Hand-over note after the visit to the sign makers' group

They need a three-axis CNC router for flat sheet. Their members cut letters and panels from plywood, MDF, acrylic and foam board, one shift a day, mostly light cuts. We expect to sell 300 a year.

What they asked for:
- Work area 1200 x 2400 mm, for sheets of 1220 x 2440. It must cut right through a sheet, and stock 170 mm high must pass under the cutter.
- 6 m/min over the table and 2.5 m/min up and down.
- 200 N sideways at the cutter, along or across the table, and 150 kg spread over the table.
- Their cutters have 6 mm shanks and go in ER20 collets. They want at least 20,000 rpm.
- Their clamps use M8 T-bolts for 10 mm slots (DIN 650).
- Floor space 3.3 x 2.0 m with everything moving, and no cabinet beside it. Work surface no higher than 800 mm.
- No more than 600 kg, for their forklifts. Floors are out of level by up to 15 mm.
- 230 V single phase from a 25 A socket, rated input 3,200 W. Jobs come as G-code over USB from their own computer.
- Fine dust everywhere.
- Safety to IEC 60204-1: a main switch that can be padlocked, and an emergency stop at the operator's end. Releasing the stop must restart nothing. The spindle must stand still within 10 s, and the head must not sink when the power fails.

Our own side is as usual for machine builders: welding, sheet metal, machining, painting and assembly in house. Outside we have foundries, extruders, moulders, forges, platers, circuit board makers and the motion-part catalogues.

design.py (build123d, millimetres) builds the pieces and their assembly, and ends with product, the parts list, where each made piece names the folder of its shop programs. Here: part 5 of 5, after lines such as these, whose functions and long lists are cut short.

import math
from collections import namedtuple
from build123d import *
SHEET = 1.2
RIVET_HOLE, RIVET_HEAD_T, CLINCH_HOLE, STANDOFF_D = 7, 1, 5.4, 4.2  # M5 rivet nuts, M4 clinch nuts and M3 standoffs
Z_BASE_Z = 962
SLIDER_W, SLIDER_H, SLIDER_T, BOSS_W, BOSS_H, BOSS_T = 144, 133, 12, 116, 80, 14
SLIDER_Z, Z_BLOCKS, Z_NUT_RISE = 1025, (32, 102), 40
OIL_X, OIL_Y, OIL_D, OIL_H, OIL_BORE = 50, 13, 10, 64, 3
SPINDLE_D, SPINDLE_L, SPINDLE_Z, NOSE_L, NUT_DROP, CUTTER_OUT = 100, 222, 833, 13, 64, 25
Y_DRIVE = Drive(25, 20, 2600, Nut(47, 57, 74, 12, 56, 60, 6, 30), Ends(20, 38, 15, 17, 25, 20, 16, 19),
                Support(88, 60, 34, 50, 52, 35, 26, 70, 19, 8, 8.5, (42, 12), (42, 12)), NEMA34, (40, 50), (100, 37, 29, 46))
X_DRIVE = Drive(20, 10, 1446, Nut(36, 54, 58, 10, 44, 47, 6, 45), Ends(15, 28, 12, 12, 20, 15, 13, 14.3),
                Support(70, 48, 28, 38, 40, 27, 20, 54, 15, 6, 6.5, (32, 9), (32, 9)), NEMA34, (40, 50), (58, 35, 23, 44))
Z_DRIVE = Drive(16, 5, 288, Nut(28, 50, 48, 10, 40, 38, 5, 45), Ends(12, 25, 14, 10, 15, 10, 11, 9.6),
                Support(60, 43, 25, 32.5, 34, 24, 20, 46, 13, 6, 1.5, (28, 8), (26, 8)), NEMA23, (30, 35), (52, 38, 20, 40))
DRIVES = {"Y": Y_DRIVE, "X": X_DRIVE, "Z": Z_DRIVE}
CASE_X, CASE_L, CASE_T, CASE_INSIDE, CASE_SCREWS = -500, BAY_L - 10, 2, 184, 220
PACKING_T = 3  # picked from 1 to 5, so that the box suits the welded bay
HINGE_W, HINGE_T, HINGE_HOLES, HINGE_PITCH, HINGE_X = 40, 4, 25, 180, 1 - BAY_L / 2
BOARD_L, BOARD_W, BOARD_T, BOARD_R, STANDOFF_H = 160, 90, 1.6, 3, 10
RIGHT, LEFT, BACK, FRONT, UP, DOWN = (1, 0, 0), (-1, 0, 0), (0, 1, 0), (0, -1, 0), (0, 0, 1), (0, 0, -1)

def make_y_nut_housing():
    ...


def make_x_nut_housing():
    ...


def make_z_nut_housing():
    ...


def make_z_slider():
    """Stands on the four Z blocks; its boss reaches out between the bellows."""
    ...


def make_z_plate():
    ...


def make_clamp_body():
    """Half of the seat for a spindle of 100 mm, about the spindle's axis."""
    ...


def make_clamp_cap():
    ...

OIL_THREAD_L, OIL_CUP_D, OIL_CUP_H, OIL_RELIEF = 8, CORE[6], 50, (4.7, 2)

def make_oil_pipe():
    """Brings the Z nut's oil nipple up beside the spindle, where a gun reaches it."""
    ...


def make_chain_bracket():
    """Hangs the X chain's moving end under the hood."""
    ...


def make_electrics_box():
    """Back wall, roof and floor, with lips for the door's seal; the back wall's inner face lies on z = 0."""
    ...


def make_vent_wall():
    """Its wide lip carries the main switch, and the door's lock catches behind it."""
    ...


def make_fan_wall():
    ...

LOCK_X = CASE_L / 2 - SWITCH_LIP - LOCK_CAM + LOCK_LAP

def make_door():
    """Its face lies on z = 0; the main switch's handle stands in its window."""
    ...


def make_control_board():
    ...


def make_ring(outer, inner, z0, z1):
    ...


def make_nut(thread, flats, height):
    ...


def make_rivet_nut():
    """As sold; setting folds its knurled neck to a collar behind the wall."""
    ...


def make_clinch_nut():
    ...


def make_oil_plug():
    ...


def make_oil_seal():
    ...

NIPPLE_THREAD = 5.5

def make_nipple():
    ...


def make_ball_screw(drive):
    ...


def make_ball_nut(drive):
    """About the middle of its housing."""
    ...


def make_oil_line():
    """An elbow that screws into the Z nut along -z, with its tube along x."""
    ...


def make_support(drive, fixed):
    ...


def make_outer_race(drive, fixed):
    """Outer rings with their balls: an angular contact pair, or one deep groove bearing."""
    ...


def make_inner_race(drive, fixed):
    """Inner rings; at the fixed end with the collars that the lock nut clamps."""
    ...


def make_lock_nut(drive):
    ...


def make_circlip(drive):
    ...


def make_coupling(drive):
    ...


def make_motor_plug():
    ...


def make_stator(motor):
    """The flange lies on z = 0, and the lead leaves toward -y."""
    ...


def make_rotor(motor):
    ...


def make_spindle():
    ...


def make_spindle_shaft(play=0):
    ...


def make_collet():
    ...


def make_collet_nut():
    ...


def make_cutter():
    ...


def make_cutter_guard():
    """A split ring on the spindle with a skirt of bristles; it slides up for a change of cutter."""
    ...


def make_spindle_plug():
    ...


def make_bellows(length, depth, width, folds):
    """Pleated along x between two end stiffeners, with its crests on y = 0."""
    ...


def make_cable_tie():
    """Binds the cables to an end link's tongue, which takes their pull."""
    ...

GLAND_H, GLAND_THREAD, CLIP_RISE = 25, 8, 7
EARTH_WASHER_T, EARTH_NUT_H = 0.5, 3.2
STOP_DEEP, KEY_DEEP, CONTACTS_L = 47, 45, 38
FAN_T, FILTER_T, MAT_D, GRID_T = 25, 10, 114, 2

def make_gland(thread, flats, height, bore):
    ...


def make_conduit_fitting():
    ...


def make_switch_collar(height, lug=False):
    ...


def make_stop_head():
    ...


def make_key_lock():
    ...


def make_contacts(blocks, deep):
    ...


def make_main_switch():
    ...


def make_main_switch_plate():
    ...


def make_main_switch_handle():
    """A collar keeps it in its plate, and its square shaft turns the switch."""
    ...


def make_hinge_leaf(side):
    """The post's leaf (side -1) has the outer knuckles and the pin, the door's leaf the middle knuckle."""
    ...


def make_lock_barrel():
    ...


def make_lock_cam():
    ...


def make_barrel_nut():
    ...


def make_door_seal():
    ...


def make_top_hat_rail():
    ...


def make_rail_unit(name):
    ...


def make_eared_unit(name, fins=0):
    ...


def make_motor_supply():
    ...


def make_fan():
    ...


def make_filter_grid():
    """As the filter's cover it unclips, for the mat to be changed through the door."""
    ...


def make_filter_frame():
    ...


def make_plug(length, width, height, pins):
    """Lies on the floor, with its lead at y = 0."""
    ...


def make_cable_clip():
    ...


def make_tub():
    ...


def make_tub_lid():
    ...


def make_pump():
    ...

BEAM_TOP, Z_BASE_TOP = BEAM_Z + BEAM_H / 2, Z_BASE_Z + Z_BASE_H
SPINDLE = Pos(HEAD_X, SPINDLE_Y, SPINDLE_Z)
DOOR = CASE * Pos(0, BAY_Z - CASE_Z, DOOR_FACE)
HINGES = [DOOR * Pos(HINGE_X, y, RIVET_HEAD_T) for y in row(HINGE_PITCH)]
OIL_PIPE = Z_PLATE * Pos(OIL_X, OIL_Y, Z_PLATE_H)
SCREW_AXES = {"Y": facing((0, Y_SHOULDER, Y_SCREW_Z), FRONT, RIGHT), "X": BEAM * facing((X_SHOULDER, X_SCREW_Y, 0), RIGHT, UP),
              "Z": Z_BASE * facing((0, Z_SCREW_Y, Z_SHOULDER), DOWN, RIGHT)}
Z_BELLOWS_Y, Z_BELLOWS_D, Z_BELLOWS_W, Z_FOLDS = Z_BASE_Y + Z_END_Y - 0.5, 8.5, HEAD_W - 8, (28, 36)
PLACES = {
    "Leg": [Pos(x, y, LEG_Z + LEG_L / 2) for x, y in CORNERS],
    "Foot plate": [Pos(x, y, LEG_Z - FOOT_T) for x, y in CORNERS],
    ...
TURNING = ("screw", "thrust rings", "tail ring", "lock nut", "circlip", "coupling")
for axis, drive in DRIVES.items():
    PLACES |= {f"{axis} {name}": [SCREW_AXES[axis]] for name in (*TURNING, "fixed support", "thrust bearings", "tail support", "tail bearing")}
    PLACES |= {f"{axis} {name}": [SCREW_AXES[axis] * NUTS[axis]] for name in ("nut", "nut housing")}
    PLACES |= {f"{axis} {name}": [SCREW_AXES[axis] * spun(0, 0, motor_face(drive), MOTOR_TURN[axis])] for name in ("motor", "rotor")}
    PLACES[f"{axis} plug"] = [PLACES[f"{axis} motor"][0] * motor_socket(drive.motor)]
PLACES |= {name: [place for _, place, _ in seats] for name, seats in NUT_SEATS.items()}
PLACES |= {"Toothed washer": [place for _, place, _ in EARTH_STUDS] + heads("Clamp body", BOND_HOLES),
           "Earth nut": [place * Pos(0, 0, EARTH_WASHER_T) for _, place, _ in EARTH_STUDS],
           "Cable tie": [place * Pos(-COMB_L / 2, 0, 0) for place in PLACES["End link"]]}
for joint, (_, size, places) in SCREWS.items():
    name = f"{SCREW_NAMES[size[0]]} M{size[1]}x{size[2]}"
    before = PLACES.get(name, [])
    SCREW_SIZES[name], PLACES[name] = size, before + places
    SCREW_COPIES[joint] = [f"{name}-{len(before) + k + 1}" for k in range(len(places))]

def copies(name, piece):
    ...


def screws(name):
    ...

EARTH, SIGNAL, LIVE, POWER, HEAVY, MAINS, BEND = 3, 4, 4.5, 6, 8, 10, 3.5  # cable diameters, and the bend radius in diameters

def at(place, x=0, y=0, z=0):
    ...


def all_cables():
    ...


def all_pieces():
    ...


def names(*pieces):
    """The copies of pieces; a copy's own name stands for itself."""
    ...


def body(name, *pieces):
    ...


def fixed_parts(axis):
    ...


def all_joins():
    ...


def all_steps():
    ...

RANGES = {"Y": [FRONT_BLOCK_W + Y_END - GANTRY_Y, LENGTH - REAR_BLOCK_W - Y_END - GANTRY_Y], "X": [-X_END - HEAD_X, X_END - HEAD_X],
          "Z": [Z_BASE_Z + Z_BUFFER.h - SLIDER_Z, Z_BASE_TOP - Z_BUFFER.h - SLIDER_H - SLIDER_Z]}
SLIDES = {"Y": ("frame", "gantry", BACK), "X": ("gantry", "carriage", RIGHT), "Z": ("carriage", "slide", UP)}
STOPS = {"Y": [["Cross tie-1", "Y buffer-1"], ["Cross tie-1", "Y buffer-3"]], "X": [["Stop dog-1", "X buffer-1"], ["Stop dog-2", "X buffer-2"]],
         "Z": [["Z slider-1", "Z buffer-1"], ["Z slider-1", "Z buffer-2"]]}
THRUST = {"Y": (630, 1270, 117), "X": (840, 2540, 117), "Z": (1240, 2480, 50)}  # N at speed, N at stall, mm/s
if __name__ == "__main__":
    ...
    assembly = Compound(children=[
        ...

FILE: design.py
        *copies("Chain bracket", make_chain_bracket()),  # Chain bracket
        *copies("Conduit fitting", make_conduit_fitting()),  # Conduit fitting
        *copies("Fitting nut", make_nut(25, 32, 6)),  # Fitting nut
        *copies("Lower bellows", make_bellows(SLIDER_Z - Z_BASE_Z, Z_BELLOWS_D, Z_BELLOWS_W, Z_FOLDS[0])),  # Lower bellows
        *copies("Upper bellows", make_bellows(Z_BASE_TOP - SLIDER_Z - BOSS_H, Z_BELLOWS_D, Z_BELLOWS_W, Z_FOLDS[1])),  # Upper bellows
        *copies("Z slider", make_z_slider()),  # Z slider
        *copies("Z plate", make_z_plate()),  # Z plate
        *copies("Clamp body", make_clamp_body()),  # Clamp body
        *copies("Clamp cap", make_clamp_cap()),  # Clamp cap
        *copies("Oil pipe", make_oil_pipe()),  # Oil pipe
        *copies("Oil plug", make_oil_plug()),  # Oil plug
        *copies("Oil seal", make_oil_seal()),  # Oil seal
        *copies("Oil line", make_oil_line()),  # Oil line
        *copies("Nipple", make_nipple()),  # Nipple
        *copies("Spindle", make_spindle()),  # Spindle
        *copies("Spindle shaft", make_spindle_shaft()),  # Spindle shaft
        *copies("Collet", make_collet()),  # Collet
        *copies("Collet nut", make_collet_nut()),  # Collet nut
        *copies("Cutter", make_cutter()),  # Cutter
        *copies("Cutter guard", make_cutter_guard()),  # Cutter guard
        *copies("Spindle plug", make_spindle_plug()),  # Spindle plug
        *copies("Stop collar", make_switch_collar(11)),  # Stop collar
        *copies("Stop button", make_stop_head()),  # Stop button
        *copies("Stop contacts", make_contacts(2, STOP_DEEP)),  # Stop contacts
        *copies("Key collar", make_switch_collar(9, lug=True)),  # Key collar
        *copies("Key contacts", make_contacts(1, KEY_DEEP)),  # Key contacts
        *copies("Key lock", make_key_lock()),  # Key lock
        *copies("Switch ring", make_ring(29, 22, -SHEET - 6, -SHEET)),  # Switch ring
        *copies("Electrics box", make_electrics_box()),  # Electrics box
        *copies("Vent wall", make_vent_wall()),  # Vent wall
        *copies("Fan wall", make_fan_wall()),  # Fan wall
        *copies("Door", make_door()),  # Door
        *copies("Door seal", make_door_seal()),  # Door seal
        *copies("Post hinge leaf", make_hinge_leaf(-1)),  # Post hinge leaf
        *copies("Door hinge leaf", make_hinge_leaf(1)),  # Door hinge leaf
        *copies("Door lock", make_lock_barrel()),  # Door lock
        *copies("Door lock cam", make_lock_cam()),  # Door lock cam
        *copies("Door lock nut", make_barrel_nut()),  # Door lock nut
        *copies("Packing", make_ring(15, 5.3, 0, PACKING_T)),  # Packing
        *copies("Main switch", make_main_switch()),  # Main switch
        *copies("Main switch plate", make_main_switch_plate()),  # Main switch plate
        *copies("Main switch handle", make_main_switch_handle()),  # Main switch handle
        *copies("Gland", make_gland(16, 19, GLAND_H, MAINS + 0.2)),  # Gland
        *copies("Gland nut", make_nut(16, 22, 5)),  # Gland nut
        *copies("Fan", make_fan()),  # Fan
        *copies("Filter frame", make_filter_frame()),  # Filter frame
        *copies("Filter mat", make_ring(MAT_D, 0, GRID_T, FILTER_T - GRID_T)),  # Filter mat
        *copies("Filter cover", make_filter_grid()),  # Filter cover
        *copies("Top hat rail", make_top_hat_rail()),  # Top hat rail
        *copies("Breaker", make_rail_unit("breaker")),  # Breaker
        *copies("Contactor", make_rail_unit("contactor")),  # Contactor
        *copies("Terminals", make_rail_unit("terminals")),  # Terminals
        *copies("Fuses", make_rail_unit("fuses")),  # Fuses
        *copies("Mains filter", make_eared_unit("filter")),  # Mains filter
        *copies("Logic supply", make_rail_unit("24 V")),  # Logic supply
        *copies("Motor supply", make_motor_supply()),  # Motor supply
        *copies("Inverter", make_eared_unit("inverter", fins=11)),  # Inverter
        *copies("Driver", make_eared_unit("driver", fins=5)),  # Driver
        *copies("Standoff", make_ring(STANDOFF_D, 3, 0, CASE_T + STANDOFF_H)),  # Standoff
        *copies("Control board", make_control_board()),  # Control board
        *copies("Cable clip", make_cable_clip()),  # Cable clip
        *copies("Mains plug", make_plug(55, 48, 44, [(-12, 14, 2.2, 10), (12, 14, 2.2, 10), (0, 33, 2.2, 10)])),  # Mains plug
        *copies("USB plug", make_plug(30, 16, 8, [(0, 4, 12, 4.5)])),  # USB plug
        *copies("Tub", make_tub()),  # Tub
        *copies("Tub lid", make_tub_lid()),  # Tub lid
        *copies("Pump", make_pump()),  # Pump
        *copies("Flow switch", make_eared_unit("flow switch")),  # Flow switch
        *copies("Y screw", make_ball_screw(Y_DRIVE)),  # Y screw
        *copies("Y thrust rings", make_inner_race(Y_DRIVE, fixed=True)),  # Y thrust rings
        *copies("Y tail ring", make_inner_race(Y_DRIVE, fixed=False)),  # Y tail ring
        *copies("Y lock nut", make_lock_nut(Y_DRIVE)),  # Y lock nut
        *copies("Y circlip", make_circlip(Y_DRIVE)),  # Y circlip
        *copies("Y coupling", make_coupling(Y_DRIVE)),  # Y coupling
        *copies("Y fixed support", make_support(Y_DRIVE, fixed=True)),  # Y fixed support
        *copies("Y thrust bearings", make_outer_race(Y_DRIVE, fixed=True)),  # Y thrust bearings
        *copies("Y tail support", make_support(Y_DRIVE, fixed=False)),  # Y tail support
        *copies("Y tail bearing", make_outer_race(Y_DRIVE, fixed=False)),  # Y tail bearing
        *copies("Y nut", make_ball_nut(Y_DRIVE)),  # Y nut
        *copies("Y nut housing", make_y_nut_housing()),  # Y nut housing
        *copies("Y motor", make_stator(Y_DRIVE.motor)),  # Y motor
        *copies("Y rotor", make_rotor(Y_DRIVE.motor)),  # Y rotor
        *copies("Y plug", make_motor_plug()),  # Y plug
        *copies("X screw", make_ball_screw(X_DRIVE)),  # X screw
        *copies("X thrust rings", make_inner_race(X_DRIVE, fixed=True)),  # X thrust rings
        *copies("X tail ring", make_inner_race(X_DRIVE, fixed=False)),  # X tail ring
        *copies("X lock nut", make_lock_nut(X_DRIVE)),  # X lock nut
        *copies("X circlip", make_circlip(X_DRIVE)),  # X circlip
        *copies("X coupling", make_coupling(X_DRIVE)),  # X coupling
        *copies("X fixed support", make_support(X_DRIVE, fixed=True)),  # X fixed support
        *copies("X thrust bearings", make_outer_race(X_DRIVE, fixed=True)),  # X thrust bearings
        *copies("X tail support", make_support(X_DRIVE, fixed=False)),  # X tail support
        *copies("X tail bearing", make_outer_race(X_DRIVE, fixed=False)),  # X tail bearing
        *copies("X nut", make_ball_nut(X_DRIVE)),  # X nut
        *copies("X nut housing", make_x_nut_housing()),  # X nut housing
        *copies("X motor", make_stator(X_DRIVE.motor)),  # X motor
        *copies("X rotor", make_rotor(X_DRIVE.motor)),  # X rotor
        *copies("X plug", make_motor_plug()),  # X plug
        *copies("Z screw", make_ball_screw(Z_DRIVE)),  # Z screw
        *copies("Z thrust rings", make_inner_race(Z_DRIVE, fixed=True)),  # Z thrust rings
        *copies("Z tail ring", make_inner_race(Z_DRIVE, fixed=False)),  # Z tail ring
        *copies("Z lock nut", make_lock_nut(Z_DRIVE)),  # Z lock nut
        *copies("Z circlip", make_circlip(Z_DRIVE)),  # Z circlip
        *copies("Z coupling", make_coupling(Z_DRIVE)),  # Z coupling
        *copies("Z fixed support", make_support(Z_DRIVE, fixed=True)),  # Z fixed support
        *copies("Z thrust bearings", make_outer_race(Z_DRIVE, fixed=True)),  # Z thrust bearings
        *copies("Z tail support", make_support(Z_DRIVE, fixed=False)),  # Z tail support
        *copies("Z tail bearing", make_outer_race(Z_DRIVE, fixed=False)),  # Z tail bearing
        *copies("Z nut", make_ball_nut(Z_DRIVE)),  # Z nut
        *copies("Z nut housing", make_z_nut_housing()),  # Z nut housing
        *copies("Z motor", make_stator(Z_DRIVE.motor)),  # Z motor
        *copies("Z rotor", make_rotor(Z_DRIVE.motor)),  # Z rotor
        *copies("Z plug", make_motor_plug()),  # Z plug
        *copies("Rivet nut", make_rivet_nut()),  # Rivet nut
        *copies("Clinch nut", make_clinch_nut()),  # Clinch nut
        *copies("Toothed washer", make_ring(8, 4.3, 0, EARTH_WASHER_T)),  # Toothed washer
        *copies("Earth nut", make_nut(4, 7, EARTH_NUT_H)),  # Earth nut
        *copies("Cable tie", make_cable_tie()),  # Cable tie
        *screws("Cap screw M5x12"),  # Cap screw M5x12
        *screws("Cap screw M8x55"),  # Cap screw M8x55
        *screws("Cap screw M5x16"),  # Cap screw M5x16
        *screws("Cap screw M4x12"),  # Cap screw M4x12
        *screws("Cap screw M8x30"),  # Cap screw M8x30
        *screws("Cap screw M6x20"),  # Cap screw M6x20
        *screws("Countersunk screw M4x16"),  # Countersunk screw M4x16
        *screws("Button screw M5x16"),  # Button screw M5x16
        *screws("Button screw M5x35"),  # Button screw M5x35
        *screws("Button screw M4x8"),  # Button screw M4x8
        *screws("Button screw M4x6"),  # Button screw M4x6
        *screws("Button screw M3x6"),  # Button screw M3x6
        *screws("Cap screw M4x40"),  # Cap screw M4x40
        *screws("Button screw M5x20"),  # Button screw M5x20
        *screws("Countersunk screw M5x16"),  # Countersunk screw M5x16
        *screws("Button screw M4x12"),  # Button screw M4x12
        *screws("Countersunk screw M8x25"),  # Countersunk screw M8x25
        *screws("Cap screw M6x16"),  # Cap screw M6x16
        *screws("Button screw M10x30"),  # Button screw M10x30
        *screws("Cap screw M6x25"),  # Cap screw M6x25
        *screws("Cap screw M8x16"),  # Cap screw M8x16
        *screws("Cap screw M4x8"),  # Cap screw M4x8
        *screws("Cap screw M10x25"),  # Cap screw M10x25
        *screws("Cap screw M5x20"),  # Cap screw M5x20
        *screws("Cap screw M6x45"),  # Cap screw M6x45
        *screws("Cap screw M5x10"),  # Cap screw M5x10
        *screws("Cap screw M8x20"),  # Cap screw M8x20
        *screws("Cap screw M4x20"),  # Cap screw M4x20
        *screws("Cap screw M4x16"),  # Cap screw M4x16
        *screws("Cap screw M4x10"),  # Cap screw M4x10
        *screws("Cap screw M5x25"),  # Cap screw M5x25
        *screws("Countersunk screw M8x35"),  # Countersunk screw M8x35
        *screws("Cap screw M8x25"),  # Cap screw M8x25
        *screws("Cap screw M6x40"),  # Cap screw M6x40
    ])
    tip = list(at(SPINDLE, 0, 0, -NUT_DROP - CUTTER_OUT))
    product = {
        "name": "CNC router 1224",
        "yearly": 300,
        "pieces": all_pieces(),
        "bodies": {
            "frame": ["Leg-1"],
            "gantry": body("gantry", "Y block", "Block bracket", "Left upright", "Right upright", "Cross tie", "Tie plate", "Y nut", "Y nut housing",
                           "Chain hanger", "Beam", "Beam end plate", "Stop bridge", "X buffer", "X rail", *fixed_parts("X"), "Guide strip",
                           "Left bellows", "Right bellows", "Left box", "Left box end", "Right box", "Right box end", "Cable cover", "Chain link",
                           "End link-2", "End link-3", "Spacer-3", "Spacer-4", "Home switch-2", "Switch nut-2", *names("Dowel")[:8],
                           names("Gland")[-1], names("Gland nut")[-1], "Tie shim", "Floor grommet", "Roof grommet", "Cable tie-2", "Cable tie-3",
                           "Toothed washer-4", "Earth nut-4", "Nipple-1", "Lead plug-2"),
            "carriage": body("carriage", "X block", "X nut", "X nut housing", "Saddle", "Z base", "Z foot plate", "Z motor plate", "Z rail",
                             *fixed_parts("Z"), "Hood", "Left cheek", "Right cheek", "Chain bracket", "End link-4", "Conduit fitting", "Fitting nut",
                             "Lower bellows", "Upper bellows", "Z buffer", "Stop dog", "Home switch-3", "Switch nut-3", "Cable tie-4",
                             *names("Dowel")[8:10], "Nipple-2", "Lead plug-3"),
            "slide": body("slide", "Z block", "Z nut", "Z nut housing", "Z slider", "Z plate", "Clamp body", "Clamp cap", "Oil pipe",
                          "Spindle", "Cutter guard", "Spindle plug", "Toothed washer-5", "Oil plug", "Oil seal", "Oil line", "Nipple-3"),
            "door": body("door", "Door", "Door seal", "Door hinge leaf", "Door lock", "Door lock nut", "Toothed washer-2", "Earth nut-2"),
            "cam": names("Door lock cam"),
            "cutter": names("Spindle shaft", "Collet", "Collet nut", "Cutter"),
            **{f"{axis} shaft": body(f"{axis} shaft", *[f"{axis} {name}" for name in (*TURNING, "rotor")]) for axis in DRIVES}},
        "joins": all_joins(),
        # Before the dowels are set, these pairs are bolted together, and their dowel holes get a last pass of the reamer through both.
        "tolerances": {"together": [["Left upright", "Block bracket"], ["Right upright", "Block bracket"], ["Saddle", "Z base"]]},
        "joints": [
            *[{"name": axis, "type": "slide", "on": on, "moves": moves, "at": list(at(PLACES[f"{axis} nut"][0])), "axis": list(way), "range": RANGES[axis]}
              for axis, (on, moves, way) in SLIDES.items()],
            {"name": "spindle", "type": "hinge", "on": "slide", "moves": "cutter", "at": list(at(SPINDLE)), "axis": list(DOWN)},
            {"name": "door", "type": "hinge", "on": "frame", "moves": "door", "at": list(at(HINGES[0], 0, 0, HINGE_T)), "axis": list(DOWN),
             "range": [0, 180], "after": {"lock": 90}, "holds_by": "hand"},
            {"name": "lock", "type": "hinge", "on": "door", "moves": "cam", "at": list(at(DOOR, LOCK_X)), "axis": list(LEFT),
             "range": [0, 90], "holds_by": ["Door lock cam-1", "Door lock-1"]},
            *[{"name": f"{axis} screw", "type": "hinge", "on": SLIDES[axis][0], "moves": f"{axis} shaft", "at": list(at(place)),
               "axis": list(-Vector(SLIDES[axis][2]))} for axis, place in SCREW_AXES.items()]],
        "stops": [{"joint": axis, "at": end, "between": pair} for axis in SLIDES for end, pair in zip(RANGES[axis], STOPS[axis])],
        "couples": [{"follows": f"{axis} screw", "drive": axis, "ratio": 360 / drive.lead, "between": [f"{axis} screw-1", f"{axis} nut-1"], "unit": True}
                    for axis, drive in DRIVES.items()],
        "slings": [["Left bellows-1", "gantry", "carriage"], ["Right bellows-1", "gantry", "carriage"],
                   ["Lower bellows-1", "carriage", "slide"], ["Upper bellows-1", "carriage", "slide"]],
        # Z has no brake. The head's 134 N, less 19 N of drag in its blocks, turn the screw back with 0.08 N m;
        # the motor's detent (0.10), the preloaded nut (0.11) and the bearings (0.03) hold it, by handbook values.
        "drives": [*[{"joint": axis, "by": [f"{axis} motor-1", f"{axis} rotor-1"], "rated": rated, "peak": peak, "speed": speed, "brake": False}
                     for axis, (rated, peak, speed) in THRUST.items()],
                   {"joint": "spindle", "by": ["Spindle-1", "Spindle shaft-1"], "rated": 0.87, "peak": 1.3, "speed": 144000, "brake": False}],
        "tools": [{"on": "Cutter-1", "at": tip, "payload_kg": 0.5}],
        # 230 V, 23 A at full cut: plug, cord 3 x 2.5 mm2, main switch; then single cores of 4 mm2 (32 A) to the C25 breaker, filter,
        # terminals, contactor and inverter. Through T2 A the logic supply, and behind the contactor through T6.3 A the motor supply.
        # Earth, 2.5 mm2: from the cord to the terminals and the box's stud; on to the inverter and the studs of door and frame;
        # through the chains to gantry and spindle clamp.
        # 48 V 12.5 A, motor supply: three drivers of 7.2 A. Y and X motor (5.5 A) and Z motor (3 A) on 4 x 0.75 mm2, 6 mm.
        # 220 V 400 Hz 10 A, inverter: the spindle (8 A) on 4 x 1.5 mm2 with earth, 8 mm, through both chains and the conduit.
        # 24 V 4 A, logic supply: control board (0.2 A), fan (0.3 A), contactor coil (0.25 A), and through T2 A the pump (1.5 A, 2 x 0.5 mm2).
        # Three home switches and the flow switch reach the board's optocouplers on 3 x 0.25 mm2.
        # The stop button's first contact opens the contactor's coil, its second tells the board; the key starts the contactor, which holds itself.
        # Cut off, the inverter lives on the spindle's momentum and is set to brake it by overexcitation: 1400 J at 200 W, in about 7 s.
        # Step, direction and enable go from the board to each driver, run and speed to the inverter. There are no brakes and no encoders.
        # Water, 2.2 l/min in hoses 8 x 6: from the pump to the spindle in the blue one, back through the flow switch in the red one.
        # Without flow the board stops the spindle. The fan blows filtered air into the box, which keeps dust out of its seams.
        "cables": all_cables(),
        "order": all_steps(),
        "show": [{"move": {"Z": 150, "Y": -500, "X": -300, "spindle": 360}, "seconds": 1.2},
                 {"move": {"Z": -37, "spindle": 1080}, "seconds": 0.7},
                 {"move": {"Y": -1250, "spindle": 2160}, "seconds": 1, "steady": True},
                 {"move": {"X": 350, "spindle": 3240}, "seconds": 1, "steady": True},
                 {"move": {"Y": -500, "X": -300, "spindle": 4320}, "seconds": 1.2, "steady": True},
                 {"move": {"Z": 0, "Y": 0, "X": 0, "spindle": 5040}, "seconds": 1}],
        "carries": [{"on": names("Table strip"), "newtons": 1500}],
        "spec": {"grams": 561000, "volts": 230, "watts": 3200,
                 "loads": [{"on": "Cutter-1", "newtons": 200, "way": list(way), "at": tip} for way in (RIGHT, BACK)],
                 "flows": [{"of": "oil", "bar": 2, "bore": 2, "in": list(at(OIL_PIPE, 0, 0, OIL_H - OIL_THREAD_L - 2)),
                            "out": list(at(PLACES["Oil line"][0], 0, 0, -NIPPLE_THREAD))}]},
    }
